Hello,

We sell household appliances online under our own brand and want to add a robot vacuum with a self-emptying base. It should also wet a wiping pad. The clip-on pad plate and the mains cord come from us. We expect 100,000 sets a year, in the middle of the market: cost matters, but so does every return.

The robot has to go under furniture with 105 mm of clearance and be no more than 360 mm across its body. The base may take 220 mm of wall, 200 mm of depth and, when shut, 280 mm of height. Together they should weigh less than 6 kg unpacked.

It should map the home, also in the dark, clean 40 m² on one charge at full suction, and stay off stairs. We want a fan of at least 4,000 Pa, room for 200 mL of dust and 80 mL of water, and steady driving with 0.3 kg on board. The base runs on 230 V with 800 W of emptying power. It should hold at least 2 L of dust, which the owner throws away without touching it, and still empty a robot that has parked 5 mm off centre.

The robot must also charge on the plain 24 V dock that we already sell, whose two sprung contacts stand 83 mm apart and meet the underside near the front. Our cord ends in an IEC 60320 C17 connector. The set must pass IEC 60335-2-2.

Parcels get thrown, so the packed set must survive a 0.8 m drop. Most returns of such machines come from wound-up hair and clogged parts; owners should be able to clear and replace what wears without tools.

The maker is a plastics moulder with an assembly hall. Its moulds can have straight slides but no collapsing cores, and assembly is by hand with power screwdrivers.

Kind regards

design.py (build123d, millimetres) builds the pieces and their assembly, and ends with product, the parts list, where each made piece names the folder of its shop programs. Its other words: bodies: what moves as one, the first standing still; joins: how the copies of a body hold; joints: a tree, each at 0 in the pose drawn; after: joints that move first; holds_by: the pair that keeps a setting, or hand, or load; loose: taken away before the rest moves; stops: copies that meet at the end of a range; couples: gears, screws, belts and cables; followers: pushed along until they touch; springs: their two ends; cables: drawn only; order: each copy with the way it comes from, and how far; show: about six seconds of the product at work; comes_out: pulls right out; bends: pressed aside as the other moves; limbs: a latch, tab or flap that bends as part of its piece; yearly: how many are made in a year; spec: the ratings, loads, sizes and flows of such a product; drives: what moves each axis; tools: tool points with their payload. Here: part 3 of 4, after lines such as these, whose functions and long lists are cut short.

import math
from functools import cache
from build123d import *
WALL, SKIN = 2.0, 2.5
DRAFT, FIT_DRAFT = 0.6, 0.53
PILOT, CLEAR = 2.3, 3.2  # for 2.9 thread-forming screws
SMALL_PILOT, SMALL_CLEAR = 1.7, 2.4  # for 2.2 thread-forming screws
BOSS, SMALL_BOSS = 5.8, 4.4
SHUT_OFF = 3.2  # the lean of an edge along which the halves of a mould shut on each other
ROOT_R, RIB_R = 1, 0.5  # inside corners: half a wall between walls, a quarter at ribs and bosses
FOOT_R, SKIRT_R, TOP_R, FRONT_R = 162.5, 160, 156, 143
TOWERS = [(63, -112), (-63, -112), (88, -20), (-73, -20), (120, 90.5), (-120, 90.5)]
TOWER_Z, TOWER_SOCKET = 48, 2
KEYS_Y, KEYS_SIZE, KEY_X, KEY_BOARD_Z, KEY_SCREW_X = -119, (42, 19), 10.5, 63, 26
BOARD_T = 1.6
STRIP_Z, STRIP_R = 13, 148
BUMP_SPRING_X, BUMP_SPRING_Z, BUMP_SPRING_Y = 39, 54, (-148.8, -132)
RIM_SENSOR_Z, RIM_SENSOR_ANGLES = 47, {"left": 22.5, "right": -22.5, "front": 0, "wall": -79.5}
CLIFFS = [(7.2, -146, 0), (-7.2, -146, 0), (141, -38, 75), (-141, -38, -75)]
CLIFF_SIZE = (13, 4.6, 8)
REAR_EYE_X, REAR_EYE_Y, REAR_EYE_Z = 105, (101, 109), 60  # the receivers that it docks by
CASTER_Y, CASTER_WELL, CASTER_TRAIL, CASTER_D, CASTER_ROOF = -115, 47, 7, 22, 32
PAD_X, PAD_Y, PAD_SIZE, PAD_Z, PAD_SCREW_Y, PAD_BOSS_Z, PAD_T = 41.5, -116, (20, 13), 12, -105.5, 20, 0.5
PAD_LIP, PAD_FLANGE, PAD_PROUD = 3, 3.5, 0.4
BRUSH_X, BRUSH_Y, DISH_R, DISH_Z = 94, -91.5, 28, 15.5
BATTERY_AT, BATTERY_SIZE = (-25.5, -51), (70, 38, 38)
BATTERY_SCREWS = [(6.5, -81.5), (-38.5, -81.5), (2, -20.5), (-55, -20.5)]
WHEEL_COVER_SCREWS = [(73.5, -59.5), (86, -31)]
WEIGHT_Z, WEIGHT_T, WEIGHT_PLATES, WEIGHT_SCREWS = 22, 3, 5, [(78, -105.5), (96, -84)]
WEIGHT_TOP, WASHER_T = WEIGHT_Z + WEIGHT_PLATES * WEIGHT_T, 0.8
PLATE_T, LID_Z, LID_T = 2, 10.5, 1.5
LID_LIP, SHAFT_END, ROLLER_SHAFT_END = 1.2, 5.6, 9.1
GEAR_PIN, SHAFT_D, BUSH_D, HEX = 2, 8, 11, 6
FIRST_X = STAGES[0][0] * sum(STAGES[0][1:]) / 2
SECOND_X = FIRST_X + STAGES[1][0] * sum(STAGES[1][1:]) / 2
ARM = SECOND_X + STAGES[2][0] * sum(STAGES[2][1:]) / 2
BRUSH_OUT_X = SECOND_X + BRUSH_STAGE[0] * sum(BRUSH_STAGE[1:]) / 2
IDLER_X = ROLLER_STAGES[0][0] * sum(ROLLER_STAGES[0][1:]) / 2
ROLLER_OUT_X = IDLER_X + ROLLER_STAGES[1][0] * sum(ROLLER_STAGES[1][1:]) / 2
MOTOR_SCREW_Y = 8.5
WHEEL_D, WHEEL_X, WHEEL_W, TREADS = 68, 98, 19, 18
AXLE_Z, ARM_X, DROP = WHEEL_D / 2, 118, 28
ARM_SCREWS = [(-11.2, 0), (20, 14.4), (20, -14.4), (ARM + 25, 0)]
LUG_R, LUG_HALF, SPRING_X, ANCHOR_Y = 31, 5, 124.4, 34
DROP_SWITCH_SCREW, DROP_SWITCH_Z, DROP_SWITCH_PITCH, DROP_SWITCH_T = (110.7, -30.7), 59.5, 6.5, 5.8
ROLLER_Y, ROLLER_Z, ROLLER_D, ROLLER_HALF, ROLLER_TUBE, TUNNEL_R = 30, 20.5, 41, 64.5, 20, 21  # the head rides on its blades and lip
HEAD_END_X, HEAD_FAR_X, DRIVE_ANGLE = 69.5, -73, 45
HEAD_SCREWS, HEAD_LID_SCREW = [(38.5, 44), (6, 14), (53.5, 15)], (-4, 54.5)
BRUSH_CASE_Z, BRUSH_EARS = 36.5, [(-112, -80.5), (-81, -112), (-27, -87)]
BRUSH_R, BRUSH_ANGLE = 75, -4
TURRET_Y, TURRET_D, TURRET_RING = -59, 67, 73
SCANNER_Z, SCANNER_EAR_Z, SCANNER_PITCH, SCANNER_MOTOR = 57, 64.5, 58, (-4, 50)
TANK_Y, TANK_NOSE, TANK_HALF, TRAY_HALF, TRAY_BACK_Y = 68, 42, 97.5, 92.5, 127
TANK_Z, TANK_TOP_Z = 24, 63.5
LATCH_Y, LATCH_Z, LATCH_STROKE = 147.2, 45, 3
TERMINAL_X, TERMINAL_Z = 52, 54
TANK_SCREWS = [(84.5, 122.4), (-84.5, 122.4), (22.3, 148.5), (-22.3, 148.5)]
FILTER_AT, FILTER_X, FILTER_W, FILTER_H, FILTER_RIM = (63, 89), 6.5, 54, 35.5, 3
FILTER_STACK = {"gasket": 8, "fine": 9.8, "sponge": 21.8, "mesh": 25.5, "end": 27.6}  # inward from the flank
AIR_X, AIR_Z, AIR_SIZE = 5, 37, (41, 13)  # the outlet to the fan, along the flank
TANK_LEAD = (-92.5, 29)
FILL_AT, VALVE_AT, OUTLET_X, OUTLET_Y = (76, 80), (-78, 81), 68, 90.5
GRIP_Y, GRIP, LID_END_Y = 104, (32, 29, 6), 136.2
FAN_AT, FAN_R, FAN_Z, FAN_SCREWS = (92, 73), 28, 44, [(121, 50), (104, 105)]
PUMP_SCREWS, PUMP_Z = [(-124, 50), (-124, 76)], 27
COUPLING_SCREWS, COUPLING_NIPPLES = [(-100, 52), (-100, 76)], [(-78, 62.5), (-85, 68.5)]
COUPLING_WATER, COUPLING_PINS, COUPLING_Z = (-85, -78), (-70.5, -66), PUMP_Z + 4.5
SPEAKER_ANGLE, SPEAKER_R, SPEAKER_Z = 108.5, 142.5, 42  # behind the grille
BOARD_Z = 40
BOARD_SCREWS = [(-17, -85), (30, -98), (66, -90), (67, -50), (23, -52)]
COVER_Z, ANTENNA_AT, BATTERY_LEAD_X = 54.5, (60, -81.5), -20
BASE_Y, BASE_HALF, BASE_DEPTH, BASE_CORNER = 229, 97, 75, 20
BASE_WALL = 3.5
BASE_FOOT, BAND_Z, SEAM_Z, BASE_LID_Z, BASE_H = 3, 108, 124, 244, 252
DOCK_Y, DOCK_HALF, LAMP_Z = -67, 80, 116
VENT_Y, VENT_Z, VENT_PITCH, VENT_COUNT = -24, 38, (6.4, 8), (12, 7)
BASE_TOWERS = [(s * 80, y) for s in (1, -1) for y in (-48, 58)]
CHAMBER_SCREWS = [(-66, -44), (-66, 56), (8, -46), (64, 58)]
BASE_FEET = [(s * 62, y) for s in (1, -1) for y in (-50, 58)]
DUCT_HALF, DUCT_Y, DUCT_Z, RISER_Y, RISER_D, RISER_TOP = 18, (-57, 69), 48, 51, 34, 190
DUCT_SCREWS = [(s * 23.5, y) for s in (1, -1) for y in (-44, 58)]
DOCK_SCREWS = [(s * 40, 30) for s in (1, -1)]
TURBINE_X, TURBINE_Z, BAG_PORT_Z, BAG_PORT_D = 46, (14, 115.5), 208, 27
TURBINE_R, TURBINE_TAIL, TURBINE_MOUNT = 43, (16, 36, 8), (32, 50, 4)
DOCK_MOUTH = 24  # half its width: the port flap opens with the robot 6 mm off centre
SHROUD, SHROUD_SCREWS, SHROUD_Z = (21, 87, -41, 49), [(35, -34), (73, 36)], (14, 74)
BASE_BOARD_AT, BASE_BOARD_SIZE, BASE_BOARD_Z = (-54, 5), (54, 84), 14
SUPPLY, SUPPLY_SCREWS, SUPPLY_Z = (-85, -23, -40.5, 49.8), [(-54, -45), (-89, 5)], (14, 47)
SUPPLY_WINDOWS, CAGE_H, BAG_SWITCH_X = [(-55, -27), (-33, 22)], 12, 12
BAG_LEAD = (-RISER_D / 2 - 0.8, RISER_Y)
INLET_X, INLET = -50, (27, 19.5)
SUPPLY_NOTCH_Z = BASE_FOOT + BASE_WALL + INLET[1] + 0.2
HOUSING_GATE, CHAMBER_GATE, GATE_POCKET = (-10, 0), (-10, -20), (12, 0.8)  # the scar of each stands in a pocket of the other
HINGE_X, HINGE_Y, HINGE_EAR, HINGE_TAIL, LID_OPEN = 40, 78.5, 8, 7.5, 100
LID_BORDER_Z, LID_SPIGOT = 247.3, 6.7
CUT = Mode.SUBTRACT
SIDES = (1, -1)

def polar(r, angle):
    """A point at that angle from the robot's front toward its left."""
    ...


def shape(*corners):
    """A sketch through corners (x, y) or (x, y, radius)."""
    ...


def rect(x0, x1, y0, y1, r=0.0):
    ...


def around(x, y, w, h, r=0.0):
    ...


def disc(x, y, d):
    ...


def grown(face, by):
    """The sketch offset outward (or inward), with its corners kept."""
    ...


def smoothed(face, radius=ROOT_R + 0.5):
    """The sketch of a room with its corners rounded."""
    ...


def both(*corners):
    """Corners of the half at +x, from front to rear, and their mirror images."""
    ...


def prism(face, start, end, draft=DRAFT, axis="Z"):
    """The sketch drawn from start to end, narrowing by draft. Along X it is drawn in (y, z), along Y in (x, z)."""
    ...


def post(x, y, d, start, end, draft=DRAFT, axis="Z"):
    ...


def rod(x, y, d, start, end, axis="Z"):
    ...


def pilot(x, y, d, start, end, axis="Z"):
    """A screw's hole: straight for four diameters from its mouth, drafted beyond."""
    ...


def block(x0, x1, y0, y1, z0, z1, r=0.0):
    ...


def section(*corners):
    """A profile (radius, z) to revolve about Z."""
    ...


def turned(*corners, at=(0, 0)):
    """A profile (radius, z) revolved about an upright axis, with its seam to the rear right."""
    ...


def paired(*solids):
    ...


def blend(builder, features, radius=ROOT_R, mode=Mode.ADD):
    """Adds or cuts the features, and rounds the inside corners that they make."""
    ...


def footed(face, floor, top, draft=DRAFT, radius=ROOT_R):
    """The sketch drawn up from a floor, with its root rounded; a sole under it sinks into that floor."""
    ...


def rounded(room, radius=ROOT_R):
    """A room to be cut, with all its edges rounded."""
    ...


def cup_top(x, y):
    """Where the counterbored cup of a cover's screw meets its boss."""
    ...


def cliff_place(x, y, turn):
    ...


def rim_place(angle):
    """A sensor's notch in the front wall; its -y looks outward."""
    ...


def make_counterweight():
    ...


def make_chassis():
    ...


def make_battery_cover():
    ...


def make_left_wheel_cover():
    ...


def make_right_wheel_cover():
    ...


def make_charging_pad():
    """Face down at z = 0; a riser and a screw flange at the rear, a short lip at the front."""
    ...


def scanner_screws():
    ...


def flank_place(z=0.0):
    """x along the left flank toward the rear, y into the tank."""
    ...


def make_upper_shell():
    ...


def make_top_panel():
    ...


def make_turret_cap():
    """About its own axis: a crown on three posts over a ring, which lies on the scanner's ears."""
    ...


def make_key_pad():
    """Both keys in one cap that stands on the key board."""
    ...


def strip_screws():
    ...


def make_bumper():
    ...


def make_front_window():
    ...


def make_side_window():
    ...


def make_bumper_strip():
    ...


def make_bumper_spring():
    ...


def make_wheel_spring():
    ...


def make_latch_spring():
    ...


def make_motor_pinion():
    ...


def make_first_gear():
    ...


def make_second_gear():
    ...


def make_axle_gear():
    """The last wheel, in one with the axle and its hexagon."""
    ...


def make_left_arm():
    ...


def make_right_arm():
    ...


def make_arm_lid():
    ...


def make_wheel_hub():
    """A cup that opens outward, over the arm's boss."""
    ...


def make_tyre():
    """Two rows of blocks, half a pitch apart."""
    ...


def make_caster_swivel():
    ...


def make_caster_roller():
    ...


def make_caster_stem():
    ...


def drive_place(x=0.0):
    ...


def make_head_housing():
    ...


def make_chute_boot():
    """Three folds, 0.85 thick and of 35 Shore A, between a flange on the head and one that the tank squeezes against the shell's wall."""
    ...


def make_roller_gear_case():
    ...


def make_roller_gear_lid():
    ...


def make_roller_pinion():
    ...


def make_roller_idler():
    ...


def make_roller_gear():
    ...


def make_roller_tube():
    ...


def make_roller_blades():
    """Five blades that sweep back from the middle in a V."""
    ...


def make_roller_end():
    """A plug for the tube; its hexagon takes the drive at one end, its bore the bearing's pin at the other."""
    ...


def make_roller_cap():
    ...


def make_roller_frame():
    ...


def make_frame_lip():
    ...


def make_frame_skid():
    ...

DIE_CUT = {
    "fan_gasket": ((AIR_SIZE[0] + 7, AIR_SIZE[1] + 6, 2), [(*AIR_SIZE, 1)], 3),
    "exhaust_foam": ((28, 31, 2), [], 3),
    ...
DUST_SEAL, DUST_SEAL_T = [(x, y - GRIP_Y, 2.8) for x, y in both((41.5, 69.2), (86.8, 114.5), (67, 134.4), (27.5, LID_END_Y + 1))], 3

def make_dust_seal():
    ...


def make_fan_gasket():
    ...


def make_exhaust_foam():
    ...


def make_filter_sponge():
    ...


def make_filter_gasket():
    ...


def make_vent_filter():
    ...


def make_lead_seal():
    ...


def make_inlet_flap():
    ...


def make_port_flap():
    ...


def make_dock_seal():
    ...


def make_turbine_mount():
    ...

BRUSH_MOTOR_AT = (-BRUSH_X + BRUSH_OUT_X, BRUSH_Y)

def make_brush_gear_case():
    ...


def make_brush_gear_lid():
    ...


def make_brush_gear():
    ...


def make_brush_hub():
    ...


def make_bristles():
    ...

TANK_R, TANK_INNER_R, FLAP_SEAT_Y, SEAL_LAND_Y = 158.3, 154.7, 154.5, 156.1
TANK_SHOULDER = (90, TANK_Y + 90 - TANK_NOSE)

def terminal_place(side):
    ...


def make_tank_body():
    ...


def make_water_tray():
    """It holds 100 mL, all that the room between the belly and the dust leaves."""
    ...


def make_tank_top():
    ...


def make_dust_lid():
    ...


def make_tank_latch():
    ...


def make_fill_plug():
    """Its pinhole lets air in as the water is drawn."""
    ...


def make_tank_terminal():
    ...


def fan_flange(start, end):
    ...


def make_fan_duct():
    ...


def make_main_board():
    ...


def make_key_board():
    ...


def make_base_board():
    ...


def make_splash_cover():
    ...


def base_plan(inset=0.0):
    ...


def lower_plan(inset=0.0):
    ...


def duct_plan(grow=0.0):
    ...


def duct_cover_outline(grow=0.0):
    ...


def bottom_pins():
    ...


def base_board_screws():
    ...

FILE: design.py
def supply_outline(inset=0.0):
    """Round the mains board and the back of the inlet."""
    x0, x1, y0, y1 = SUPPLY
    outline = shape((x0, y0, 4), (x1, y0, 4), (x1, 61, 3), (-70, 61, 3), (-70, y1, ROOT_R + 0.5), (x0, y1, 3))
    return grown(outline, -inset) if inset else outline


def inlet_notch(start, end, draft=DRAFT, more=0.0):
    return prism(around(INLET_X, 60, INLET[0] + 0.4 + 2 * more, 6), start, end, -draft)


def make_base_bottom():
    top, seat, pad, face = BASE_FOOT + BASE_WALL, BASE_FOOT + WALL, BASE_FOOT + 2 * WALL, DUCT_Y[0] - WALL
    duct = shape(*both((46, face - 1), (46, face + 2.2), (DUCT_HALF + WALL, face + 2.2, 1.5), (DUCT_HALF + WALL, DUCT_Y[1] + WALL, DUCT_HALF + 1)))  # with the wings that the dock panel is screwed to
    with BuildPart() as bottom:
        add(prism(lower_plan(BASE_WALL + 0.3), BASE_FOOT, top))
        add([prism(duct_cover_outline(0.6), top, pad, 0), prism(around(INLET_X, BASE_DEPTH - 3.1, INLET[0] + 2.2, 6), BASE_FOOT, top)])
        add(footed(duct, pad, DUCT_Z + WALL) & block(-50, 50, face - 1, DUCT_Y[1] + WALL + 0.1, 0, 60))
        add(post(0, RISER_Y, RISER_D + 3.6, DUCT_Z, DUCT_Z + 10))
        add(footed(supply_outline(), top, SUPPLY_Z[0]))  # the supply cover stands on it
        add([rounded(prism(supply_outline(WALL), top, 20, -DRAFT)), inlet_notch(top, 20)], mode=CUT)
        add([prism(web, top, SUPPLY_Z[0], 0) for web in (rect(-83.5, -75.5, -43.5, -39.3), rect(-83, -76.5, 48.6, 52.5), rect(-87.5, -84, 3, 7))])  # they tie it to the towers and the boss beside it
        add([footed(disc(x, y, 14.6), top, 100) for x, y in BASE_TOWERS])
        blend(bottom, [prism(rect(30, 76, y - 1.1, y + 1.1), top, 22) for y in (-48, 58)], RIB_R)  # ribs
        add(footed(grown(around(TURBINE_X, 0, *TURBINE_MOUNT), WALL), top, 12))
        add([footed(disc(x, y, BOSS + 0.15), top, BASE_BOARD_Z, radius=RIB_R) for x, y in (*base_board_screws(), *SHROUD_SCREWS, *SUPPLY_SCREWS)] + [footed(disc(x, y, SMALL_BOSS + 0.1), pad, 12, radius=RIB_R) for x, y in DUCT_SCREWS])
        add(rounded(block(-50, 50, face - 3, face + 0.5, pad, 60)), mode=CUT)
        add([rounded(prism(duct_plan(0.02), 1, DUCT_Z)), prism(duct_cover_outline(0.2), 0, seat, 0), rounded(prism(grown(around(TURBINE_X, 0, *TURBINE_MOUNT), 0.05), top, 14, -DRAFT), RIB_R)], mode=CUT)
        add([rod(0, RISER_Y, RISER_D - 4, 40, 55), post(0, RISER_Y, RISER_D + 0.1, DUCT_Z + WALL, 60, -DRAFT), *bottom_pins()], mode=CUT)
        add([post(x, y, 10.4, 2, 97.5) for x, y in BASE_TOWERS] + [rod(x, y, CLEAR, 90, 101) for x, y in BASE_TOWERS], mode=CUT)
        add([pilot(x, y, PILOT, BASE_BOARD_Z, seat + 0.1) for x, y in (*base_board_screws(), *SHROUD_SCREWS, *SUPPLY_SCREWS)] + [pilot(x, y, SMALL_PILOT, seat, 11.4) for x, y in DUCT_SCREWS], mode=CUT)
    return bottom.part


def shroud_room(wall):
    x0, x1, y0, y1 = SHROUD
    return prism(shape((x0 - 30, y0 + wall), (x1 - wall, y0 + wall, 10 - wall), (x1 - wall, y1 - wall, 10 - wall), (x0 - 30, y1 - wall)), BASE_FOOT, SHROUD_Z[1] - wall)


def shroud_reach(less=0.0):
    """The shroud's walls end on this block's leaning side."""
    return prism(rect(SHROUD[0] + less, 120, -70, 80), BASE_FOOT + BASE_WALL, SHROUD_Z[1] + 1, SHUT_OFF)


def make_motor_shroud():
    """A hood round the turbine's motor, open over the duct: the exhaust turns twice before it meets the vents."""
    (x0, x1, y0, y1), (foot, roof), floor = SHROUD, SHROUD_Z, BASE_FOOT + BASE_WALL + 0.7
    with BuildPart() as shroud:
        add(prism(shape((x0, y0), (x1, y0, 10), (x1, y1, 10), (x0, y1)), floor, roof) & shroud_reach())
        blend(shroud, shroud_room(BASE_WALL), BASE_WALL / 2, CUT)
        add([post(x, y, 10.6, foot, roof, -DRAFT) for x, y in SHROUD_SCREWS])
        add([post(x, y, 6.6, foot + WALL, roof + 1, -DRAFT) for x, y in SHROUD_SCREWS] + [rod(x, y, CLEAR, foot - 1, foot + 3) for x, y in SHROUD_SCREWS], mode=CUT)
        add(prism(rect(-12, TURBINE_X + 27, -27, 27, 26.9), roof - 4, roof + 1, 0), mode=CUT)
    return shroud.part


def make_supply_cover():
    """It shuts the mains board off from the exhaust; the leads leave through two foam seals on its roof."""
    foot, roof = SUPPLY_Z
    (front_x, front_y), (side_x, side_y) = SUPPLY_SCREWS
    with BuildPart() as cover:
        add(prism(supply_outline(), foot, roof))
        add([prism(ear, foot, foot + WALL) for ear in (around(front_x, front_y + 1.5, 8, 10.2, 3), around(side_x + 1.5, side_y, 10.2, 8, 3))])
        blend(cover, prism(smoothed(supply_outline(WALL)), foot - 1, roof - WALL), mode=CUT)
        add(inlet_notch(SUPPLY_NOTCH_Z, foot - 1, SHUT_OFF), mode=CUT)
        add([prism(around(x, y, 11, 14, 2), roof - 4, roof + 1, 0) for x, y in SUPPLY_WINDOWS], mode=CUT)
        add([rod(x, y, CLEAR, foot - 1, foot + 3) for x, y in SUPPLY_SCREWS], mode=CUT)
    return cover.part


def make_duct_cover():
    with BuildPart() as cover:
        extrude(duct_cover_outline(-0.3), amount=WALL)  # its gate's scar clears the recess
        add([rod(x, y, SMALL_CLEAR, -1, 3) for x, y in DUCT_SCREWS], mode=CUT)
    return cover.part


BEACON_WINDOW, BEACON_SCREW_Z = (-32, 32, 82, 104, 2), 76.5

def make_dock_panel():
    """A concave nose that meets the tank, under the beacon's window and two leaning facets that the laser finds."""
    front, back, rear = DOCK_Y, DOCK_Y + WALL, DUCT_Y[0] - WALL + 0.5
    outer, inner = (rod(0, -BASE_Y, 2 * r, 0, 100) for r in (161.5, 163.5))
    nose, seat = rect(-68, 68, 14, 72, 8), CONTACT_Y + 19 - BASE_Y
    with BuildPart() as panel:
        add(prism(shape(*both((DOCK_HALF + 0.9, BASE_FOOT), (DOCK_HALF, BAND_Z - 0.2))), front, back, 0, "Y"))
        blend(panel, prism(nose, front + 1, -90, 1.5, "Y"))
        add([outer, rounded(prism(grown(nose, 0.05 - WALL), back + 3, -90, 1.5, "Y") - inner)], mode=CUT)
        add(paired(prism(rect(34, 78, 78, BAND_Z - 0.2), back, -50, 1, "Y") & prism(shape((back, 78), (back + 8.6, 108), (front, 108), (front, 78)), 30, 80, 0, "X")))
        add(paired(rounded(prism(rect(36, 76, 75, 105.8), front - 4, -50, 1, "Y") & prism(shape((front - 2, 72), (front + 8.3, 108), (front - 5, 108), (front - 5, 72)), 30, 80, 0, "X"), RIB_R)), mode=CUT)
        # Suction mouth with the seat of its seal, sleeves for the contacts, bosses
        pad = rect(-DOCK_MOUTH - 10.6, DOCK_MOUTH + 10.6, 18.4, 55.6, 5)
        blend(panel, prism(pad, -72, back + 2, 1, "Y") - rod(0, -BASE_Y, 325, 0, 100), RIB_R)
        add(prism(grown(pad, 1), back, back + 3, 0, "Y"), mode=CUT)
        blend(panel, prism(rect(-DOCK_MOUTH - 2, DOCK_MOUTH + 2, 24, 49, 3), back - 0.5, rear, 1, "Y"))
        blend(panel, [post(x, z, d, rear if d == BOSS else seat + 1.5, -85, -DRAFT, "Y") - rod(0, -BASE_Y, 325, 0, 100) for x, z, d in [(*at, BOSS) for at in DOCK_SCREWS] + [(s * TERMINAL_X, TERMINAL_Z, 11.5) for s in SIDES]])
        blend(panel, post(0, BEACON_SCREW_Z, SMALL_BOSS, -59, back - 0.5, -DRAFT, "Y"), RIB_R)
        add([rounded(prism(rect(-DOCK_MOUTH - 8.5, DOCK_MOUTH + 8.5, 20.5, 53.5, 4), -75, front, 1, "Y"), RIB_R), prism(rect(-DOCK_MOUTH - 0.2, DOCK_MOUTH + 0.2, 26, 47.3, 1.5), front - 1, -55, 1, "Y"), prism(rect(*BEACON_WINDOW), -70, -60, 0, "Y")], mode=CUT)
        add([hole for s in SIDES for hole in (post(s * TERMINAL_X, TERMINAL_Z, 8.1, seat, -90, -FIT_DRAFT, "Y"), rod(s * TERMINAL_X, TERMINAL_Z, 3, seat, -55, "Y"))], mode=CUT)
        add([pilot(x, z, PILOT, rear, -68, "Y") for x, z in DOCK_SCREWS] + [pilot(0, BEACON_SCREW_Z, SMALL_PILOT, -59, -65.5, "Y")], mode=CUT)
    return panel.part


def make_beacon_window():
    with BuildPart() as window:
        add([prism(grown(rect(*BEACON_WINDOW), -0.15), DOCK_Y, DOCK_Y + WALL, 0, "Y"), prism(grown(rect(*BEACON_WINDOW), 1.6), DOCK_Y + WALL, DOCK_Y + 3.1, 0, "Y")])
    return window.part


def make_riser():
    with BuildPart() as riser:
        with BuildSketch():
            Circle(RISER_D / 2)
            Circle(RISER_D / 2 - WALL, mode=CUT)
        extrude(amount=RISER_TOP - DUCT_Z - WALL)
    return riser.part


ELBOW_REACH, COLLAR = 24, (23, 186, 230)
GASKET_SEAT, COLLAR_BEVEL = 1.6, 0.8


def elbow_bore():
    return post(0, BAG_PORT_Z, BAG_PORT_D, -ELBOW_REACH - 6, 0, axis="Y")


def gasket_seat():
    """Round the port, for the foam ring that seals the bag's collar and holds it down on its switch"""
    return post(0, BAG_PORT_Z, DIE_CUT["collar_gasket"][0][0] + 0.4, -ELBOW_REACH - 6, GASKET_SEAT - ELBOW_REACH, axis="Y")


def collar_slot(more=0.0):
    face, (half, low, high) = -ELBOW_REACH, COLLAR
    slot, front = [grown(room, more) if more else room for room in (rect(-half - 0.2, half + 0.2, face - 2.3, face - 0.3), rect(3 - half, half - 3, face - 45, face - 0.6))]
    return [prism(slot, low - more, high + 1, -DRAFT), prism(front, BAG_PORT_Z, low + 3 - more, SHUT_OFF).fuse(prism(front, BAG_PORT_Z, high + 1, -DRAFT)).solid()]


def make_bag_elbow():
    with BuildPart() as elbow:
        revolve(section((RISER_D / 2 + 0.1, RISER_TOP - 8), (18.7, RISER_TOP - 8), (19, BAG_PORT_Z), (18.7, 228, 5), (0, 228), (0, 225.5), (15.8, 225.5, 3), (16.2, RISER_TOP), (RISER_D / 2 + 0.02, RISER_TOP)), Axis.Z)
        add(rod(0, BAG_PORT_Z, 31, -ELBOW_REACH, -6, "Y") - rod(0, 0, 35, 180, 230))
        # A pocket for the bag's collar
        face, (half, low, high) = -ELBOW_REACH, COLLAR
        add([prism(rect(-half - 2.6, half + 2.6, face - 4.6, face + 2), BAG_PORT_Z, z) for z in (low - 2, high)])
        backing = rod(0, BAG_PORT_Z, DIE_CUT["collar_gasket"][0][0] + 2 * WALL, face, 0, "Y")
        add([prism(rect(-half, half, face, face + GASKET_SEAT + WALL), BAG_PORT_Z, z) & backing for z in (low, high)])
        add([*collar_slot(), gasket_seat()], mode=CUT)
        add([elbow_bore(), prism(around(BAG_SWITCH_X, face - 1.3, 2.4, 1.9), low - 3, low + 1, 0)], mode=CUT)  # and a hole for the bag switch's plunger
    return elbow.part


def hinge_pins(side):
    return rod(HINGE_Y, BASE_LID_Z, 2.92, side * (HINGE_X - HINGE_EAR / 2 - 0.5), side * (HINGE_X + HINGE_EAR / 2 + 0.5), "X")


def knuckles(profile, *spans):
    """Leaves of the hinge, widest at its axis."""
    leaves = [prism(rect(*span, 70, 90), BASE_LID_Z, BASE_LID_Z - 12).fuse(prism(rect(*span, 70, 90), BASE_LID_Z, BASE_H)) for span in spans]
    return paired(*[leaf & prism(profile, 0, BASE_HALF, 0, "X") for leaf in leaves])


def make_bag_chamber():
    floor, z = SEAM_Z + BASE_WALL, BASE_LID_Z
    knuckle = shape((BASE_DEPTH - 1, z - 11), (HINGE_Y + 3.2, z - 3.5, 2), (HINGE_Y + 3.1, z + 3.2, 3), (HINGE_Y - 3.1, z + 3.2, 3), (HINGE_Y - 3.2, z - 0.5), (BASE_DEPTH - 1, z - 0.5))
    with BuildPart() as chamber:
        add(prism(base_plan(), z, SEAM_Z, FIT_DRAFT))
        chamfer(chamber.faces().sort_by(Axis.Z)[0].edges(), 0.6)
        add(prism(base_plan(1.8), z, z + WALL, 0))
        add(knuckles(knuckle, (HINGE_X - HINGE_EAR / 2, HINGE_X + HINGE_EAR / 2)))
        add(paired(prism(around(HINGE_X, BASE_DEPTH + 5.15, 3.4, 10), z - 12, z - 2.7)), mode=CUT)
        blend(chamber, prism(base_plan(BASE_WALL), z + 3, floor, FIT_DRAFT), BASE_WALL / 2, CUT)
        add(prism(base_plan(2.4), z + WALL, z - 0.5, 28), mode=CUT)  # a lead-in for the lid's gasket
        add([footed(rect(x - 1.1, x + 1.1, -36, 28), floor, floor + 4.9, radius=RIB_R) for x in range(-78, 0, 12)])  # they keep the bag off the floor
        # Ribs that leave the air a way down between bag and walls
        across = [rect(x - 0.55, x + 0.55, y0, y1) for x, y0, y1 in ((60, -72, -67), (20, -72, -67), (50, 67, 72))] + [rect(89, 94, y - 0.55, y + 0.55) for y in (-25, 25)]
        blend(chamber, paired(*[prism(rib, 200, floor - 1, -FIT_DRAFT) & prism(base_plan(BASE_WALL - 0.5), z, SEAM_Z, FIT_DRAFT) for rib in across]), RIB_R)
        # The motor's grid, in a rim for its filter
        blend(chamber, prism(around(TURBINE_X, 0, 73.4, 73.4, 5.5), floor, floor + 7.5) - prism(around(TURBINE_X, 0, 69.6, 69.6, 4), floor, 140, -DRAFT), 0.8)
        add([block(TURBINE_X + x - 2, TURBINE_X + x + 2, -w, w, 120, 128, 1.9) for x, w in ((-15, 11), (-9, 17), (-3, 19), (3, 19), (9, 17), (15, 11))], mode=CUT)
        add([rod(0, RISER_Y, RISER_D + 0.1, 120, 128), rod(*BAG_LEAD, 2, 120, 128), *[rod(x, y, CLEAR, 120, 128) for x, y in CHAMBER_SCREWS], *[hinge_pins(s) for s in SIDES]], mode=CUT)
        add(post(*HOUSING_GATE, GATE_POCKET[0], SEAM_Z, SEAM_Z + GATE_POCKET[1], 45), mode=CUT)
    return chamber.part


def cage_openings(top, more=0.0):
    """Between the legs of the filter's cage, both ways"""
    return [prism(around(0, 0, 53 + 2 * more, 120), -1, top, SHUT_OFF).rotate(Axis.Z, angle) for angle in (0, 90)]


def make_filter_cage():
    """A slotted table on four corner legs that holds the bag off the motor's filter"""
    outline = around(0, 0, 69.4, 69.4, 4)
    with BuildPart() as cage:
        add(prism(outline, 0, CAGE_H + WALL))
        add([prism(grown(outline, -WALL), -1, CAGE_H), *cage_openings(CAGE_H)], mode=CUT)
        add(block(33.7, 34.7, -4, 4, CAGE_H, CAGE_H + WALL))  # a land for the gate
        add([block(x - 2.5, x + 2.5, y - 12, y + 12, CAGE_H - 1, CAGE_H + 3, 2) for x in range(-24, 25, 8) for y in (-14, 14)], mode=CUT)
    return cage.part


def make_base_lid():
    z, ceiling = BASE_LID_Z, BASE_H - BASE_WALL
    turn = math.radians(LID_OPEN)
    gap, ear = HINGE_Y - BASE_DEPTH + 0.05, HINGE_EAR / 2 + 0.3
    stop = (HINGE_Y - gap * math.cos(turn) + HINGE_TAIL * math.sin(turn), z - gap * math.sin(turn) - HINGE_TAIL * math.cos(turn))  # meets the chamber's wall when open
    with BuildPart() as lid:
        add(prism(base_plan(), z, BASE_H))
        fillet(lid.faces().sort_by(Axis.Z)[-1].edges(), 1)
        chamfer(lid.faces().sort_by(Axis.Z)[0].edges(), 0.4)
        add(prism(base_plan(1.4), z - 1, LID_BORDER_Z), mode=CUT)
        # The spigot squeezes the gasket against the chamber's mouth, which keeps the lid shut
        add(prism(base_plan(LID_SPIGOT), LID_BORDER_Z, z - 3))
        add(prism(base_plan(LID_SPIGOT + WALL), z - 4, ceiling), mode=CUT)
        # A dished border round the raised middle
        add(prism(base_plan(2.5), BASE_H + 0.01, BASE_H - 1.2, 70) - prism(rect(-82, 82, -68, 68, 22), BASE_H - 2, BASE_H + 1, 20), mode=CUT)
        knuckle = shape((BASE_DEPTH - 1, z + 0.5), (HINGE_Y - 3.1, z + 0.5), (HINGE_Y - 3.1, z - 3.1, 2.8), stop, (HINGE_Y + 2.6, z + 3.4, 2), (BASE_DEPTH - 1, z + 6.8))
        add(knuckles(knuckle, (-1, HINGE_X - ear), (HINGE_X + ear, HINGE_X + ear + 12)))
        add([prism(around(x, HINGE_Y + 4, 2.5, 14.7), z - 5, z + 1.3) for x in range(-21, 22, 6)], mode=CUT)
        add(lid_pins(), mode=CUT)
    return lid.part


def lid_pins():
    return [rod(HINGE_Y, BASE_LID_Z, 3.2, s * (HINGE_X - 15.5), s * (HINGE_X + 17), "X") for s in SIDES]


def unit(solids, holes=()):
    with BuildPart() as part:
        add(list(solids))
        if holes:
            add(list(holes), mode=CUT)
    return part.part


def pan_screw(d, length, head, high, point):
    shank = [(0, -length), (0.1 * d, -length), (d / 2, point - length)] if point else [(0, -length), (d / 2 - 0.2, -length), (d / 2, 0.2 - length)]
    with BuildPart() as screw:
        revolve(section(*shank, (d / 2, 0), (head / 2, 0), (head / 2, 0.58 * high), (0.33 * head, high), (0, high)), Axis.Z)
        with Locations((0, 0, high)):
            Box(0.5 * head, 0.12 * head, high, mode=CUT)
            Box(0.12 * head, 0.5 * head, high, mode=CUT)
    return screw.part


def dowel(d, length):
    with BuildPart() as pin:
        Cylinder(d / 2, length, align=(Align.CENTER, Align.CENTER, Align.MIN))
        chamfer(pin.edges().filter_by(GeomType.CIRCLE), d / 10)
    return pin.part


def ring(bore, outer, length):
    return unit([rod(0, 0, outer, 0, length)], [rod(0, 0, bore, -1, length + 1)])


def motor_can(d, length, boss, shaft, screw, tail=()):
    """A brushed motor's case, its face at z = 0."""
    can = turned((0, 0), (d / 2, 0, 0.8), (d / 2, -length), (0, -length))
    tabs = [block(-0.3, 0.3, s * (d / 2 - 4) - 1, s * (d / 2 - 4) + 1, -length - 2.5, -length) for s in SIDES]
    return unit([can, rod(0, 0, boss, 0, 1.5), *tabs, *tail], [rod(0, 0, shaft + 0.06, -length - 10, 2), *[rod(0, s * MOTOR_SCREW_Y, screw, -4, 1) for s in SIDES]])


def motor_threads(d, pitch):
    return [{"male": False, "d": d, "pitch": pitch, "from": [0, s * MOTOR_SCREW_Y, 0], "to": [0, s * MOTOR_SCREW_Y, -4]} for s in SIDES]


def make_wheel_motor():
    return motor_can(24.4, 30.8, 6.4, 2, 3, [rod(0, 0, 22, -33.6, -32.2), rod(0, 0, 7, -33, -30), block(-10, -7.5, -5, 5, -36.5, -33)])  # with its encoder's board and plug


def make_wheel_motor_rotor():
    return unit([rod(0, 0, 2, -36, SHAFT_END), rod(0, 0, 12, -36.4, -34)])  # with the encoder's magnet disc


def make_roller_motor():
    return motor_can(27.7, 38, 10, 2.3, 2.5)


def make_roller_motor_rotor():
    return unit([rod(0, 0, 2.3, -39, ROLLER_SHAFT_END), rod(0, 0, 5, -39.2, -38.2)])


def make_brush_motor():
    return motor_can(24.4, 12.5, 6.4, 2, 2)


def make_brush_motor_rotor():
    return unit([rod(0, 0, 2, -13.5, SHAFT_END), rod(0, 0, 5, -13.7, -12.7)])


def make_scanner():
    top = SCANNER_EAR_Z + WALL
    ears = [block(30, 44, -3.6, 3.6, SCANNER_EAR_Z, top, 1).rotate(Axis.Z, 45 + 90 * k) for k in range(4)]
    drive = [rod(*SCANNER_MOTOR, 26, SCANNER_Z + 0.3, top - 0.2), block(SCANNER_MOTOR[0] - 11, SCANNER_MOTOR[0] + 11, 25, 50, SCANNER_Z + 0.6, top - 0.4), block(10, 18, -3, 3, SCANNER_Z + 0.3, SCANNER_Z + 3), rod(*SCANNER_MOTOR, 10, 60, 70.5)]
    return unit([rod(0, 0, 68, SCANNER_Z + 2.5, top - 0.2), rod(0, 0, 58, 60, 70), rod(0, 0, 20, 65, 77), *ears, *drive], [rod(x, y - TURRET_Y, CLEAR, 60, 70) for x, y in scanner_screws()])


def make_scanner_rotor():
    drum = turned((10.04, 70.2), (29, 70.2), (29.5, 71), (29.5, 88.5, 1.5), (0, 88.5), (0, 77.1), (10.04, 77.1))
    return unit([drum], [rod(x, 81.5, d, 22, 31, "Y") for x, d in ((-9, 7), (9, 5))])  # lens and laser


def make_fan():
    x, y = FAN_AT
    case = turned((0, FAN_Z + 1), (FAN_R, FAN_Z + 1), (FAN_R, 62, 3), (17, 62), (16, 69, 1.5), (0, 69), at=FAN_AT)
    holes = [rod(x, y, 2 * FAN_R - 3.6, FAN_Z + WALL, 59.5), rod(x, y, 26, 40, 50), rod(x, y, 3.06, 55, 67), block(x, 123, 57.5, 81, 47.5, 59.4), block(121.8, 130, 57.5, 82.5, 37.5, 65.5), *[rod(*at, CLEAR, 40, 50) for at in FAN_SCREWS]]
    return unit([fan_flange(FAN_Z, FAN_Z + WALL), case, block(x, 122, 56, 82.5, 46, 61), block(120.5, 124, 56, 84, 36, 67)], holes)  # with a wide mouth for the foam


def make_impeller():
    blades = [block(9, 22, 3, 3.8, 47.5, 57.5).rotate(Axis.Z, 40 * k) for k in range(9)]
    return unit([rod(0, 0, 46, 57.3, 59.3), rod(0, 0, 46, 46.3, 47.6) - rod(0, 0, 25, 40, 50), rod(0, 0, 3, 58, 66.9), *blades])


def make_turbine():
    low, high = TURBINE_Z
    case = turned((0, low), (25, low, 3), (25, 76), (TURBINE_R, 78), (TURBINE_R, high - 4, 4), (32, high), (22, high), (22, high + 4.5, 1), (0, high + 4.5))
    tail = prism(around(0, 0, *TURBINE_TAIL), 7.5, low + 1, 0)  # the oblong bearing bridge, which keys it in its rubber mount
    windows = [block(18, 30, -7, 7, 24, 52).rotate(Axis.Z, 90 * k + 45) for k in range(4)]
    ways = [rod(x, y, 8, 40, 90) for x, y in (polar(19, 90 * k + 45) for k in range(4))]
    return unit([case, tail], [rod(0, 0, 2 * TURBINE_R - 4, 88, 108), rod(0, 0, 36, 100, 125), rod(0, 0, 8.06, 10, 90), *windows, *ways])


def make_turbine_rotor():
    blades = [block(15, 37, 5, 5.8, 91, 106).rotate(Axis.Z, 40 * k) for k in range(9)]
    return unit([rod(0, 0, 8, 10.1, 91), rod(0, 0, 76, 90, 91.5), rod(0, 0, 76, 105.5, 107) - rod(0, 0, 34, 100, 110), *blades])


def make_battery():
    w, d, h = BATTERY_SIZE
    pack = prism(around(0, h / 2, d, h, 8.5), -w / 2, w / 2, 0, "X")
    return unit([pack.fillet(1, pack.edges().filter_by(Plane.YZ))])


def make_cliff_sensor():
    return unit([prism(around(0, 0, *CLIFF_SIZE[:2]), 0, CLIFF_SIZE[2] + 2, 0)], [rod(s * 2.8, 0, 3, -1, 1) for s in SIDES])


def rim_sensor_body():
    """It slides down into a notch of the front wall."""
    return [block(-6.5, 6.5, 1.5, 2.9, 0, 9.9), block(-5, 5, -1.5, 1.6, 0, 9.9), block(-6.5, 6.5, -2.6, -1.2, 0, 9.9)]


def make_light_barrier():
    """Its slot is 10 wide, as the bumper's flag also moves sideways."""
    return unit(rim_sensor_body() + paired(block(5, 7.5, -6, -1.8, 1, 9)))


def make_rear_receiver():
    front, back = REAR_EYE_Y
    return unit([block(-2.5, 2.5, 0, back - front, -3, 3), rod(0, 0, 3.6, 1, back - front + 1.2, "Y")])


def make_antenna():
    return unit([block(-18, 18, -4.5, 4.5, 0, 0.4)])


def make_bag_switch():
    """Its face is at z = 0."""
    return unit([block(-9.5, 3.3, -2.9, 2.9, -6.5, 0)], [rod(0, 0, 1.7, -4.5, 1)])


def make_bag_switch_plunger():
    return unit([rod(0, 0, 1.6, -4, WALL)])


def make_infrared_sensor():
    return unit(rim_sensor_body() + [rod(s * 3, 5, 4, -4.5, -2, "Y") for s in SIDES])


def make_drop_switch():
    """About its screw hole; turned over, it serves the other side."""
    half = DROP_SWITCH_T / 2
    return unit([block(-3.15, 9.65, -5, 1.5, -half, half)], [*[rod(x, 0, 2.1, -4, 4) for x in (0, DROP_SWITCH_PITCH)], block(7.35, 9.25, -6, -1.3, -1.5, 1.5)])


def make_drop_switch_plunger():
    return unit([block(7.4, 9.2, -6.6, -2.6, -1.45, 1.45)])


def make_speaker():
    """Its magnet's back is at z = 0."""
    return unit([turned((0, 0), (8, 0), (8, 2.5), (14, 4.5), (14, 7), (12.5, 7), (5, 5), (0, 5.8))])


def make_pump():
    x, y = PUMP_SCREWS[0][0], (PUMP_SCREWS[0][1] + PUMP_SCREWS[1][1]) / 2
    body = [block(x - 3.5, x + 3.5, y - 16.5, y + 16.5, PUMP_Z, PUMP_Z + WALL, 3), block(x - 1, x + 14, y - 9, y + 9, PUMP_Z, PUMP_Z + 18, 2), rod(y, PUMP_Z + 9, 15, x - 14, x, "X")]
    return unit(body + [rod(x + 9, y + s * 4, 3, PUMP_Z + 17, PUMP_Z + 22) for s in SIDES], [rod(*at, CLEAR, 20, 30) for at in PUMP_SCREWS])


def make_coupling():
    """Two tapered water spigots, and two sprung pins that bear on flat contacts."""
    (x, near), (_, far), face = *COUPLING_SCREWS, VALVE_AT[1] - 8
    body = [block(x - 3.5, x + 3.5, near - 3.5, far + 3.5, PUMP_Z, PUMP_Z + WALL, 3), block(x, x + 14, 59, 71, PUMP_Z, PUMP_Z + 3), block(x + 10, -62, 60, face - 1.5, PUMP_Z, PUMP_Z + 9, 1)]
    body += [rod(*at, 3, PUMP_Z + 8, PUMP_Z + 14) for at in COUPLING_NIPPLES] + [rod(at, COUPLING_Z, 1.5, 62, face + 0.2, "Y") for at in COUPLING_PINS]
    spigots = [part for at in COUPLING_WATER for part in (rod(at, COUPLING_Z, 3, 62, face + 4, "Y"), post(at, COUPLING_Z, 3, face + 4, face + 5, 25, "Y"))]
    return unit(body + spigots, [rod(*at, CLEAR, 20, 30) for at in COUPLING_SCREWS])


def make_tank_valve():
    """Its funnelled sockets have lip seals, which allow 0.5 mm each way; a duct brings the leads from the tank's dry room."""
    (x, y), floor, duct_x = VALVE_AT, TANK_Z + WALL, TANK_LEAD[0]
    sockets = [hole for at in COUPLING_WATER for hole in (rod(at, COUPLING_Z, 4, y - 9, y - 2.5, "Y"), post(at, COUPLING_Z, 6.2, y - 8.1, y - 6.5, 40, "Y"))]
    contacts = [rod(at, COUPLING_Z, 3.6, y - 9, y - 7.8, "Y") for at in COUPLING_PINS]
    duct = [block(duct_x - 2.5, duct_x + 2.3, y - 1, TANK_SHOULDER[1], floor, floor + 6), block(duct_x, -88, y - 1, y + 4, floor, floor + 6)]
    return unit([block(-89, -63, y - 8, y + 4, floor, 36, 1), *duct, rod(x, y, 6, 12, 27), rod(-OUTLET_X, y, 3, 19, 27)], sockets + contacts)  # with its dip tube and return spout


def make_fine_filter():
    """24 pleats, 12 deep: 170 cm2 of medium."""
    half, deep = FILTER_W / 2, FILTER_STACK["sponge"] - FILTER_STACK["fine"]
    pleats = [block(x + 0.5, x + 1.5, -1, deep - 1, FILTER_RIM, FILTER_H - FILTER_RIM) for x in range(-24, 24, 2)]
    return unit([block(-half, half, 0, deep, 0, FILTER_H)], pleats)


def make_mesh_filter():
    half = FILTER_W / 2
    return unit([block(-half, half, 0, 1.7, 0, FILTER_H)], [block(FILTER_RIM - half, half - FILTER_RIM, 0.4, 3, FILTER_RIM, FILTER_H - FILTER_RIM)])


def make_dust_bag():
    """2.5 L, with a card collar that slides down in front of the elbow."""
    back, (half, low, high), floor = RISER_Y - ELBOW_REACH - 0.35, COLLAR, SEAM_Z + BASE_WALL + DIE_CUT["motor_filter"][2]
    plan, cage = shape(*both((87.5, -65.5, 16), (87.5, 65.5, 16), (27, 65.5, 5), (27, back - 5, 2))), rect(TURBINE_X - 38, 100, -38, 38, 5)
    dent = floor + CAGE_H + WALL  # it drapes over the filter's cage
    card = shape((back - 1.9, low), (back - COLLAR_BEVEL, low), (back, low + 3 * COLLAR_BEVEL), (back, high + 12), (back - 1.9, high + 12))  # its bevel rides over the gasket
    collar = [prism(card, -half, half, 0, "X"), rod(0, BAG_PORT_Z, 33, back - 6, back - 1, "Y")]
    outside, inside = prism(plan, floor, 246, 0) - prism(cage, 120, dent, 0), prism(grown(plan, -1), floor + 1, 245, 0) - prism(grown(cage, 1), 120, dent + 1, 0)
    return unit([outside - inside, *collar], [rod(0, BAG_PORT_Z, BAG_PORT_D, 15, 35, "Y")])


def make_bag_flap():
    """It hangs inside the bag's collar, glued along its top edge, and laps the hole by 3 or more all round."""
    return unit([prism(around(0, 0, BAG_PORT_D + 6, BAG_PORT_D + 9, 2), 0, 1, 0)])


def make_dock_contact():
    return unit([rod(0, 0, 8, 4.6, 19, "Y"), rod(0, 0, 4, 0.7, 5, "Y"), rod(0, 0, 2, 0, 1, "Y"), rod(0, 0, 2, 18, 22, "Y")])


def make_beacon():
    return unit([block(-24, 24, 0, 1.2, -4, 22), *[rod(x, 15, 5, -4.5, 0.5, "Y") for x in (-16, 0, 16)]], [rod(0, 0, SMALL_CLEAR, -1, 3, "Y")])


def make_lamp():
    return unit([turned((0, 0), (1.9, 0), (1.9, 1), (1.5, 1), (1.5, 5.16, 1.35), (0, 5.16)), block(-1.5, 1.5, -0.25, 0.25, -4, 0)])


def make_mains_inlet():
    """IEC 60320 C18, its pins 14 apart; its groove slides over the housing's wall."""
    half, high = INLET[0] / 2, INLET[1]
    body = [block(-half, half, -17, 0.2, 0, high, 1), *[block(-half - 2, half + 2, y, y + 1.5, 0, high + 2) for y in (-5.3, 0.1)]]
    mouth = prism(shape(*both((12, 1.7, 2), (12, 13), (7.5, 17.7))), 2, -15.4, 0, "Y")
    return unit(body, [mouth.cut(*paired(block(6, 8, -16, -0.4, 6, 10)))])


def make_foot():
    return unit([turned((0, 0), (5, 0), (4.2, -BASE_FOOT), (0, -BASE_FOOT))])


# ---------------------------------------------------------------- assembly
def up(x, y, z):
    """A screw that goes in from below."""
    return Location((x, y, z), (180, 0, 0))


def along_x(x, y, z, side=1):
    return Location(Plane((x, y, z), (0, 1, 0), (side, 0, 0)))


def along_y(x, y, z, side=1):
    return Location(Plane((x, y, z), (1, 0, 0), (0, side, 0)))


ARMS = [along_x(s * ARM_X, -ARM, AXLE_Z, s) for s in SIDES]
WHEELS = [along_x(s * WHEEL_X, 0, AXLE_Z, s) for s in SIDES]
BRUSH_BOX = Location(Plane((*BRUSH_MOTOR_AT, BRUSH_CASE_Z), (-1, 0, 0), (0, 0, -1)))
GEARBOXES = [*ARMS, BRUSH_BOX]
DROP_SWITCHES = [Location((s * DROP_SWITCH_SCREW[0], DROP_SWITCH_SCREW[1], DROP_SWITCH_Z + DROP_SWITCH_T / 2), (0, 90 - s * 90, 0)) for s in SIDES]
BRUSH = Location((-BRUSH_X, BRUSH_Y, 0), (0, 0, BRUSH_ANGLE))
ROLLER = drive_place(ROLLER_OUT_X) * Pos(0, 0, -HEAD_END_X)
CAP_X = -ROLLER_HALF - 6.5
FILTERS = flank_place(TANK_Z + WALL) * Pos(FILTER_X, 0, 0)
BASE = Pos(0, BASE_Y, 0)
VENT_MIDDLE = (VENT_Y + (VENT_COUNT[0] - 1) * VENT_PITCH[0] / 2, VENT_Z + (VENT_COUNT[1] - 1) * VENT_PITCH[1] / 2)
VENT_WALL_X = BASE_HALF - (VENT_MIDDLE[1] - BASE_FOOT) * math.tan(math.radians(FIT_DRAFT))  # outside, where the filters can be peeled off
BAG_SWITCH = BASE * Pos(BAG_SWITCH_X, RISER_Y - ELBOW_REACH - 1.3, COLLAR[1] - WALL)
BAG_FLAP = BASE * along_y(0, RISER_Y - ELBOW_REACH - 6.35, BAG_PORT_Z + 1.5, -1)  # on the collar's inner end
HERE = Location()
CONTACT_Y = TOP_R * math.sqrt(1 - (TERMINAL_X / TOP_R) ** 2) + 1.2

if __name__ == "__main__":
    screw, small_screw, long_screw = pan_screw(2.9, 9.5, 5.5, 2.41, 2.32), pan_screw(2.2, 6.5, 4.2, 1.83, 1.76), pan_screw(2.2, 19, 4.2, 1.83, 1.76)
    m3_screw, m25_screw, m2_screw = pan_screw(3, 5, 5.6, 2.4, 0), pan_screw(2.5, 5, 5, 2.1, 0), pan_screw(2, 4, 4, 1.6, 0)
    scanner_screw, switch_screw, drop_switch_plunger = pan_screw(2.9, 13, 5.5, 2.41, 2.32), pan_screw(2, 10, 3.8, 1.66, 1.6), make_drop_switch_plunger()
    gear_pin, hinge_pin, bush = dowel(GEAR_PIN, 12), dowel(3, 30), ring(SHAFT_D, BUSH_D, 8)
    charging_pad, cliff_sensor, light_barrier, infrared_sensor, drop_switch = make_charging_pad(), make_cliff_sensor(), make_light_barrier(), make_infrared_sensor(), make_drop_switch()
    arm_lid, wheel_motor, wheel_motor_rotor, wheel_hub, tyre, wheel_spring = make_arm_lid(), make_wheel_motor(), make_wheel_motor_rotor(), make_wheel_hub(), make_tyre(), make_wheel_spring()
    motor_pinion, first_gear, second_gear, axle_gear = make_motor_pinion(), make_first_gear(), make_second_gear(), make_axle_gear()
    bumper_spring, roller_end, frame_skid, bristles, tank_terminal = make_bumper_spring(), make_roller_end(), make_frame_skid(), make_bristles(), make_tank_terminal()
    dock_contact, foot, counterweight, washer = make_dock_contact(), make_foot(), make_counterweight(), ring(CLEAR, 9, WASHER_T)
    rear_receiver, vent_filter, lead_seal = make_rear_receiver(), make_vent_filter(), make_lead_seal()
    assembly = Compound(children=[
        HERE * make_chassis(),  # Chassis-1
        HERE * make_upper_shell(),  # Upper shell-1
        *[up(x, y, TOWER_Z - 2.5) * screw for x, y in TOWERS],  # Shell screw
        HERE * make_top_panel(),  # Top panel-1
        Pos(0, TURRET_Y, 0) * make_turret_cap(),  # Turret cap-1
        Pos(0, TURRET_Y, 0) * make_scanner(),  # Scanner-1
        Pos(0, TURRET_Y, 0) * make_scanner_rotor(),  # Scanner rotor-1
        *[Pos(x, y, SCANNER_EAR_Z + 2 * WALL) * scanner_screw for x, y in scanner_screws()],  # Scanner screw
        Pos(0, KEYS_Y, KEY_BOARD_Z + BOARD_T) * make_key_pad(),  # Key pad-1
        Pos(0, KEYS_Y, KEY_BOARD_Z) * make_key_board(),  # Key board-1
        *[up(s * KEY_SCREW_X, KEYS_Y, KEY_BOARD_Z) * small_screw for s in SIDES],  # Key board screw
        Pos(0, 0, BOARD_Z) * make_main_board(),  # Main board-1
        HERE * make_splash_cover(),  # Splash cover-1
        *[Pos(x, y, BOARD_Z + BOARD_T + 1.5) * screw for x, y in BOARD_SCREWS],  # Board screw
        Pos(*ANTENNA_AT, COVER_Z) * make_antenna(),  # Antenna-1
        *[Pos(0, 0, WEIGHT_Z + k * WEIGHT_T) * counterweight for k in range(WEIGHT_PLATES)],  # Counterweight
        *[Pos(x, y, WEIGHT_TOP) * washer for x, y in WEIGHT_SCREWS],  # Weight washer
        *[Pos(x, y, WEIGHT_TOP + WASHER_T) * screw for x, y in WEIGHT_SCREWS],  # Weight screw
        Pos(*BATTERY_AT, 11.8) * make_battery(),  # Battery-1
        HERE * make_battery_cover(),  # Battery cover-1
        *[up(x, y, cup_top(x, y) - 1.6) * screw for x, y in BATTERY_SCREWS],  # Battery screw
        *[Pos(s * PAD_X, PAD_Y, PAD_Z - PAD_PROUD) * charging_pad for s in SIDES],  # Charging pad
        *[Pos(s * PAD_X, PAD_SCREW_Y, PAD_BOSS_Z + PAD_T) * small_screw for s in SIDES],  # Pad screw
        *[cliff_place(*c) * cliff_sensor for c in CLIFFS],  # Cliff sensor
        *[rim_place(RIM_SENSOR_ANGLES[n]) * light_barrier for n in ("left", "right")],  # Light barrier
        *[rim_place(RIM_SENSOR_ANGLES[n]) * infrared_sensor for n in ("front", "wall")],  # Infrared sensor
        *[Pos(s * REAR_EYE_X, REAR_EYE_Y[0], REAR_EYE_Z) * rear_receiver for s in SIDES],  # Rear receiver
        Rot(0, 0, SPEAKER_ANGLE) * Location((0, -SPEAKER_R - 0.09, SPEAKER_Z), (90 - DRAFT, 0, 0)) * make_speaker(),  # Speaker-1
        HERE * make_bumper(),  # Bumper-1
        HERE * make_bumper_strip(),  # Bumper strip-1
        *[up(x, y, STRIP_Z + 1.3) * small_screw for x, y in strip_screws()],  # Strip screw
        HERE * make_front_window(),  # Front window-1
        HERE * make_side_window(),  # Side window-1
        *[along_y(s * BUMP_SPRING_X, BUMP_SPRING_Y[0], BUMP_SPRING_Z) * bumper_spring for s in SIDES],  # Bumper spring
        ARMS[0] * make_left_arm(),  # Left arm-1
        ARMS[1] * make_right_arm(),  # Right arm-1
        *[arm * arm_lid for arm in ARMS],  # Arm lid
        *[arm * Pos(x, y, LID_Z + LID_T) * small_screw for arm in ARMS for x, y in ARM_SCREWS],  # Arm screw
        *[arm * wheel_motor for arm in ARMS],  # Wheel motor
        *[arm * wheel_motor_rotor for arm in ARMS],  # Wheel motor rotor
        *[arm * Pos(0, s * MOTOR_SCREW_Y, PLATE_T) * m3_screw for arm in ARMS for s in SIDES],  # Wheel motor screw
        *[box * motor_pinion for box in GEARBOXES],  # Motor pinion
        *[box * Pos(FIRST_X, 0, 0) * first_gear for box in GEARBOXES],  # First gear
        *[box * Pos(SECOND_X, 0, 0) * second_gear for box in GEARBOXES],  # Second gear
        *[box * Pos(x, 0, 0) * gear_pin for box in GEARBOXES for x in (FIRST_X, SECOND_X)],  # Gear pin
        *[arm * Pos(ARM, 0, 0) * axle_gear for arm in ARMS],  # Axle gear
        *[arm * Pos(ARM, 0, -9) * bush for arm in ARMS],  # Axle bush
        *[place * wheel_hub for place in WHEELS],  # Wheel hub
        *[place * tyre for place in WHEELS],  # Tyre
        *[place * up(0, 0, 2.5) * screw for place in WHEELS],  # Wheel screw
        *[along_y(s * SPRING_X, 1.8 - ARM, AXLE_Z + LUG_R) * wheel_spring for s in SIDES],  # Wheel spring

        HERE * make_left_wheel_cover(),  # Left wheel cover-1
        HERE * make_right_wheel_cover(),  # Right wheel cover-1
        *[up(s * x, y, cup_top(x, y) - 1.6) * screw for s in SIDES for x, y in WHEEL_COVER_SCREWS],  # Wheel cover screw
        *[place * drop_switch for place in DROP_SWITCHES],  # Drop switch
        *[place * drop_switch_plunger for place in DROP_SWITCHES],  # Drop switch plunger
        *[Pos(s * DROP_SWITCH_SCREW[0], DROP_SWITCH_SCREW[1], DROP_SWITCH_Z + DROP_SWITCH_T) * switch_screw for s in SIDES],  # Switch screw
        Pos(0, CASTER_Y, 0) * make_caster_swivel(),  # Caster swivel-1
        Pos(0, CASTER_Y, CASTER_ROOF - 7) * make_caster_stem(),  # Caster stem-1
        along_x(0, CASTER_Y + CASTER_TRAIL, CASTER_D / 2) * make_caster_roller(),  # Caster roller-1
        along_x(-16, CASTER_Y + CASTER_TRAIL, CASTER_D / 2) * dowel(3, 32),  # Caster pin-1
        HERE * make_head_housing(),  # Head housing-1
        HERE * make_chute_boot(),  # Chute boot-1
        HERE * make_roller_gear_case(),  # Roller gear case-1
        HERE * make_roller_gear_lid(),  # Roller gear lid-1
        *[along_x(HEAD_END_X + LID_Z + LID_T, y, z) * long_screw for y, z in HEAD_SCREWS],  # Head screw
        along_x(HEAD_END_X + LID_Z + LID_T, *HEAD_LID_SCREW) * small_screw,  # Head lid screw-1
        drive_place() * make_roller_motor(),  # Roller motor-1
        drive_place() * make_roller_motor_rotor(),  # Roller motor rotor-1
        *[drive_place() * Pos(0, s * MOTOR_SCREW_Y, PLATE_T) * m25_screw for s in SIDES],  # Roller motor screw
        drive_place() * make_roller_pinion(),  # Roller pinion-1
        drive_place(IDLER_X) * gear_pin,  # Gear pin-7
        drive_place(IDLER_X) * make_roller_idler(),  # Roller idler-1
        drive_place(ROLLER_OUT_X) * make_roller_gear(),  # Roller gear-1
        drive_place(ROLLER_OUT_X) * Pos(0, 0, -3) * ring(SHAFT_D, BUSH_D, 5),  # Roller bush-1
        ROLLER * make_roller_tube(),  # Roller tube-1
        ROLLER * make_roller_blades(),  # Roller blades-1
        *[ROLLER * Location((0, 0, s * ROLLER_HALF), (90 - s * 90, 0, 0)) * roller_end for s in SIDES],  # Roller end
        along_x(8 - ROLLER_HALF, ROLLER_Y, ROLLER_Z, -1) * dowel(3, 20),  # Roller pin-1
        along_x(CAP_X - 1, ROLLER_Y, ROLLER_Z, -1) * ring(3, 4.3, 3),  # Bearing inner ring-1
        along_x(CAP_X - 1, ROLLER_Y, ROLLER_Z, -1) * ring(4.4, 7, 3),  # Bearing outer ring-1
        along_x(CAP_X, ROLLER_Y, ROLLER_Z, -1) * make_roller_cap(),  # Roller cap-1
        HERE * make_roller_frame(),  # Roller frame-1
        HERE * make_frame_lip(),  # Frame lip-1
        *[Pos(s * 76, 0, 0) * frame_skid for s in SIDES],  # Frame skid
        BRUSH_BOX * make_brush_gear_case(),  # Brush gear case-1
        BRUSH_BOX * make_brush_gear_lid(),  # Brush gear lid-1
        *[Pos(x, y, BRUSH_CASE_Z - LID_Z + WALL) * screw for x, y in BRUSH_EARS],  # Brush case screw
        BRUSH_BOX * make_brush_motor(),  # Brush motor-1
        BRUSH_BOX * make_brush_motor_rotor(),  # Brush motor rotor-1
        *[BRUSH_BOX * Pos(0, s * MOTOR_SCREW_Y, PLATE_T) * m2_screw for s in SIDES],  # Brush motor screw
        BRUSH_BOX * Pos(BRUSH_OUT_X, 0, 0) * make_brush_gear(),  # Brush gear-1
        BRUSH * make_brush_hub(),  # Brush hub-1
        *[BRUSH * Rot(0, 0, 120 * k) * bristles for k in range(3)],  # Bristles
        HERE * make_fan_duct(),  # Fan duct-1
        HERE * make_fan(),  # Fan-1
        Pos(*FAN_AT, 0) * make_impeller(),  # Impeller-1
        *[Pos(x, y, FAN_Z + WALL) * screw for x, y in FAN_SCREWS],  # Fan screw
        flank_place() * along_y(AIR_X, -WALL, AIR_Z) * make_fan_gasket(),  # Fan gasket-1
        along_x(124, 70, 51.5) * make_exhaust_foam(),  # Exhaust foam-1
        HERE * make_pump(),  # Pump-1
        HERE * make_coupling(),  # Coupling-1
        *[Pos(x, y, PUMP_Z + WALL) * screw for x, y in PUMP_SCREWS + COUPLING_SCREWS],  # Pump screw
        HERE * make_tank_body(),  # Tank body-1
        HERE * make_water_tray(),  # Water tray-1
        HERE * make_tank_top(),  # Tank top-1
        *[Pos(x, y, TANK_TOP_Z + WALL) * small_screw for x, y in TANK_SCREWS],  # Tank screw
        HERE * make_dust_lid(),  # Dust lid-1
        Pos(0, GRIP_Y, TANK_TOP_Z - DUST_SEAL_T) * make_dust_seal(),  # Dust seal-1
        HERE * make_tank_latch(),  # Tank latch-1
        Pos(0, LATCH_Y, LATCH_Z) * make_latch_spring(),  # Latch spring-1
        Pos(*FILL_AT, TANK_Z + WALL) * make_fill_plug(),  # Fill plug-1
        HERE * make_tank_valve(),  # Tank valve-1
        *[terminal_place(s) * tank_terminal for s in SIDES],  # Tank terminal
        along_y(0, TANK_Y + WALL + 0.26, 39.5) * Rot(DRAFT, 0, 0) * make_inlet_flap(),  # Inlet flap-1
        along_y(0, FLAP_SEAT_Y, 38) * make_port_flap(),  # Port flap-1
        FILTERS * along_y(0, FILTER_STACK["gasket"] - 1, FILTER_H / 2) * make_filter_gasket(),  # Filter gasket-1
        FILTERS * Pos(0, FILTER_STACK["fine"], 0) * make_fine_filter(),  # Fine filter-1
        FILTERS * along_y(0, FILTER_STACK["sponge"] - 0.4, FILTER_H / 2) * make_filter_sponge(),  # Filter sponge-1
        FILTERS * Pos(0, FILTER_STACK["mesh"], 0) * make_mesh_filter(),  # Mesh filter-1
        BASE * make_base_bottom(),  # Base bottom-1
        *[BASE * Pos(x, y, BASE_FOOT) * foot for x, y in BASE_FEET],  # Foot
        BASE * Pos(0, 0, BASE_FOOT) * make_duct_cover(),  # Duct cover-1
        *[BASE * up(x, y, BASE_FOOT) * small_screw for x, y in DUCT_SCREWS],  # Duct screw
        BASE * make_dock_panel(),  # Dock panel-1
        *[BASE * along_y(x, DUCT_Y[0] + 0.05, z) * screw for x, z in DOCK_SCREWS],  # Dock screw
        BASE * along_y(0, DOCK_Y, 37, -1) * make_dock_seal(),  # Dock seal-1
        *[Pos(s * TERMINAL_X, CONTACT_Y, TERMINAL_Z) * dock_contact for s in SIDES],  # Dock contact
        BASE * make_beacon_window(),  # Beacon window-1
        BASE * Pos(0, -59, BEACON_SCREW_Z) * make_beacon(),  # Beacon-1
        BASE * along_y(0, -57.8, BEACON_SCREW_Z) * small_screw,  # Beacon screw-1
        BASE * Pos(*BASE_BOARD_AT, BASE_BOARD_Z) * make_base_board(),  # Base board-1
        *[BASE * Pos(x, y, BASE_BOARD_Z + BOARD_T) * screw for x, y in base_board_screws()],  # Base board screw
        BASE * make_supply_cover(),  # Supply cover-1
        *[BASE * Pos(x, y, SUPPLY_Z[0] + WALL) * screw for x, y in SUPPLY_SCREWS],  # Supply screw
        *[BASE * Pos(x, y, SUPPLY_Z[1]) * lead_seal for x, y in SUPPLY_WINDOWS],  # Lead seal
        BASE * Pos(INLET_X, BASE_DEPTH, BASE_FOOT + BASE_WALL) * make_mains_inlet(),  # Mains inlet-1
        BASE * Pos(TURBINE_X, 0, BASE_FOOT + BASE_WALL) * make_turbine_mount(),  # Turbine mount-1
        BASE * make_motor_shroud(),  # Motor shroud-1
        *[BASE * Pos(x, y, SHROUD_Z[0] + WALL) * screw for x, y in SHROUD_SCREWS],  # Shroud screw
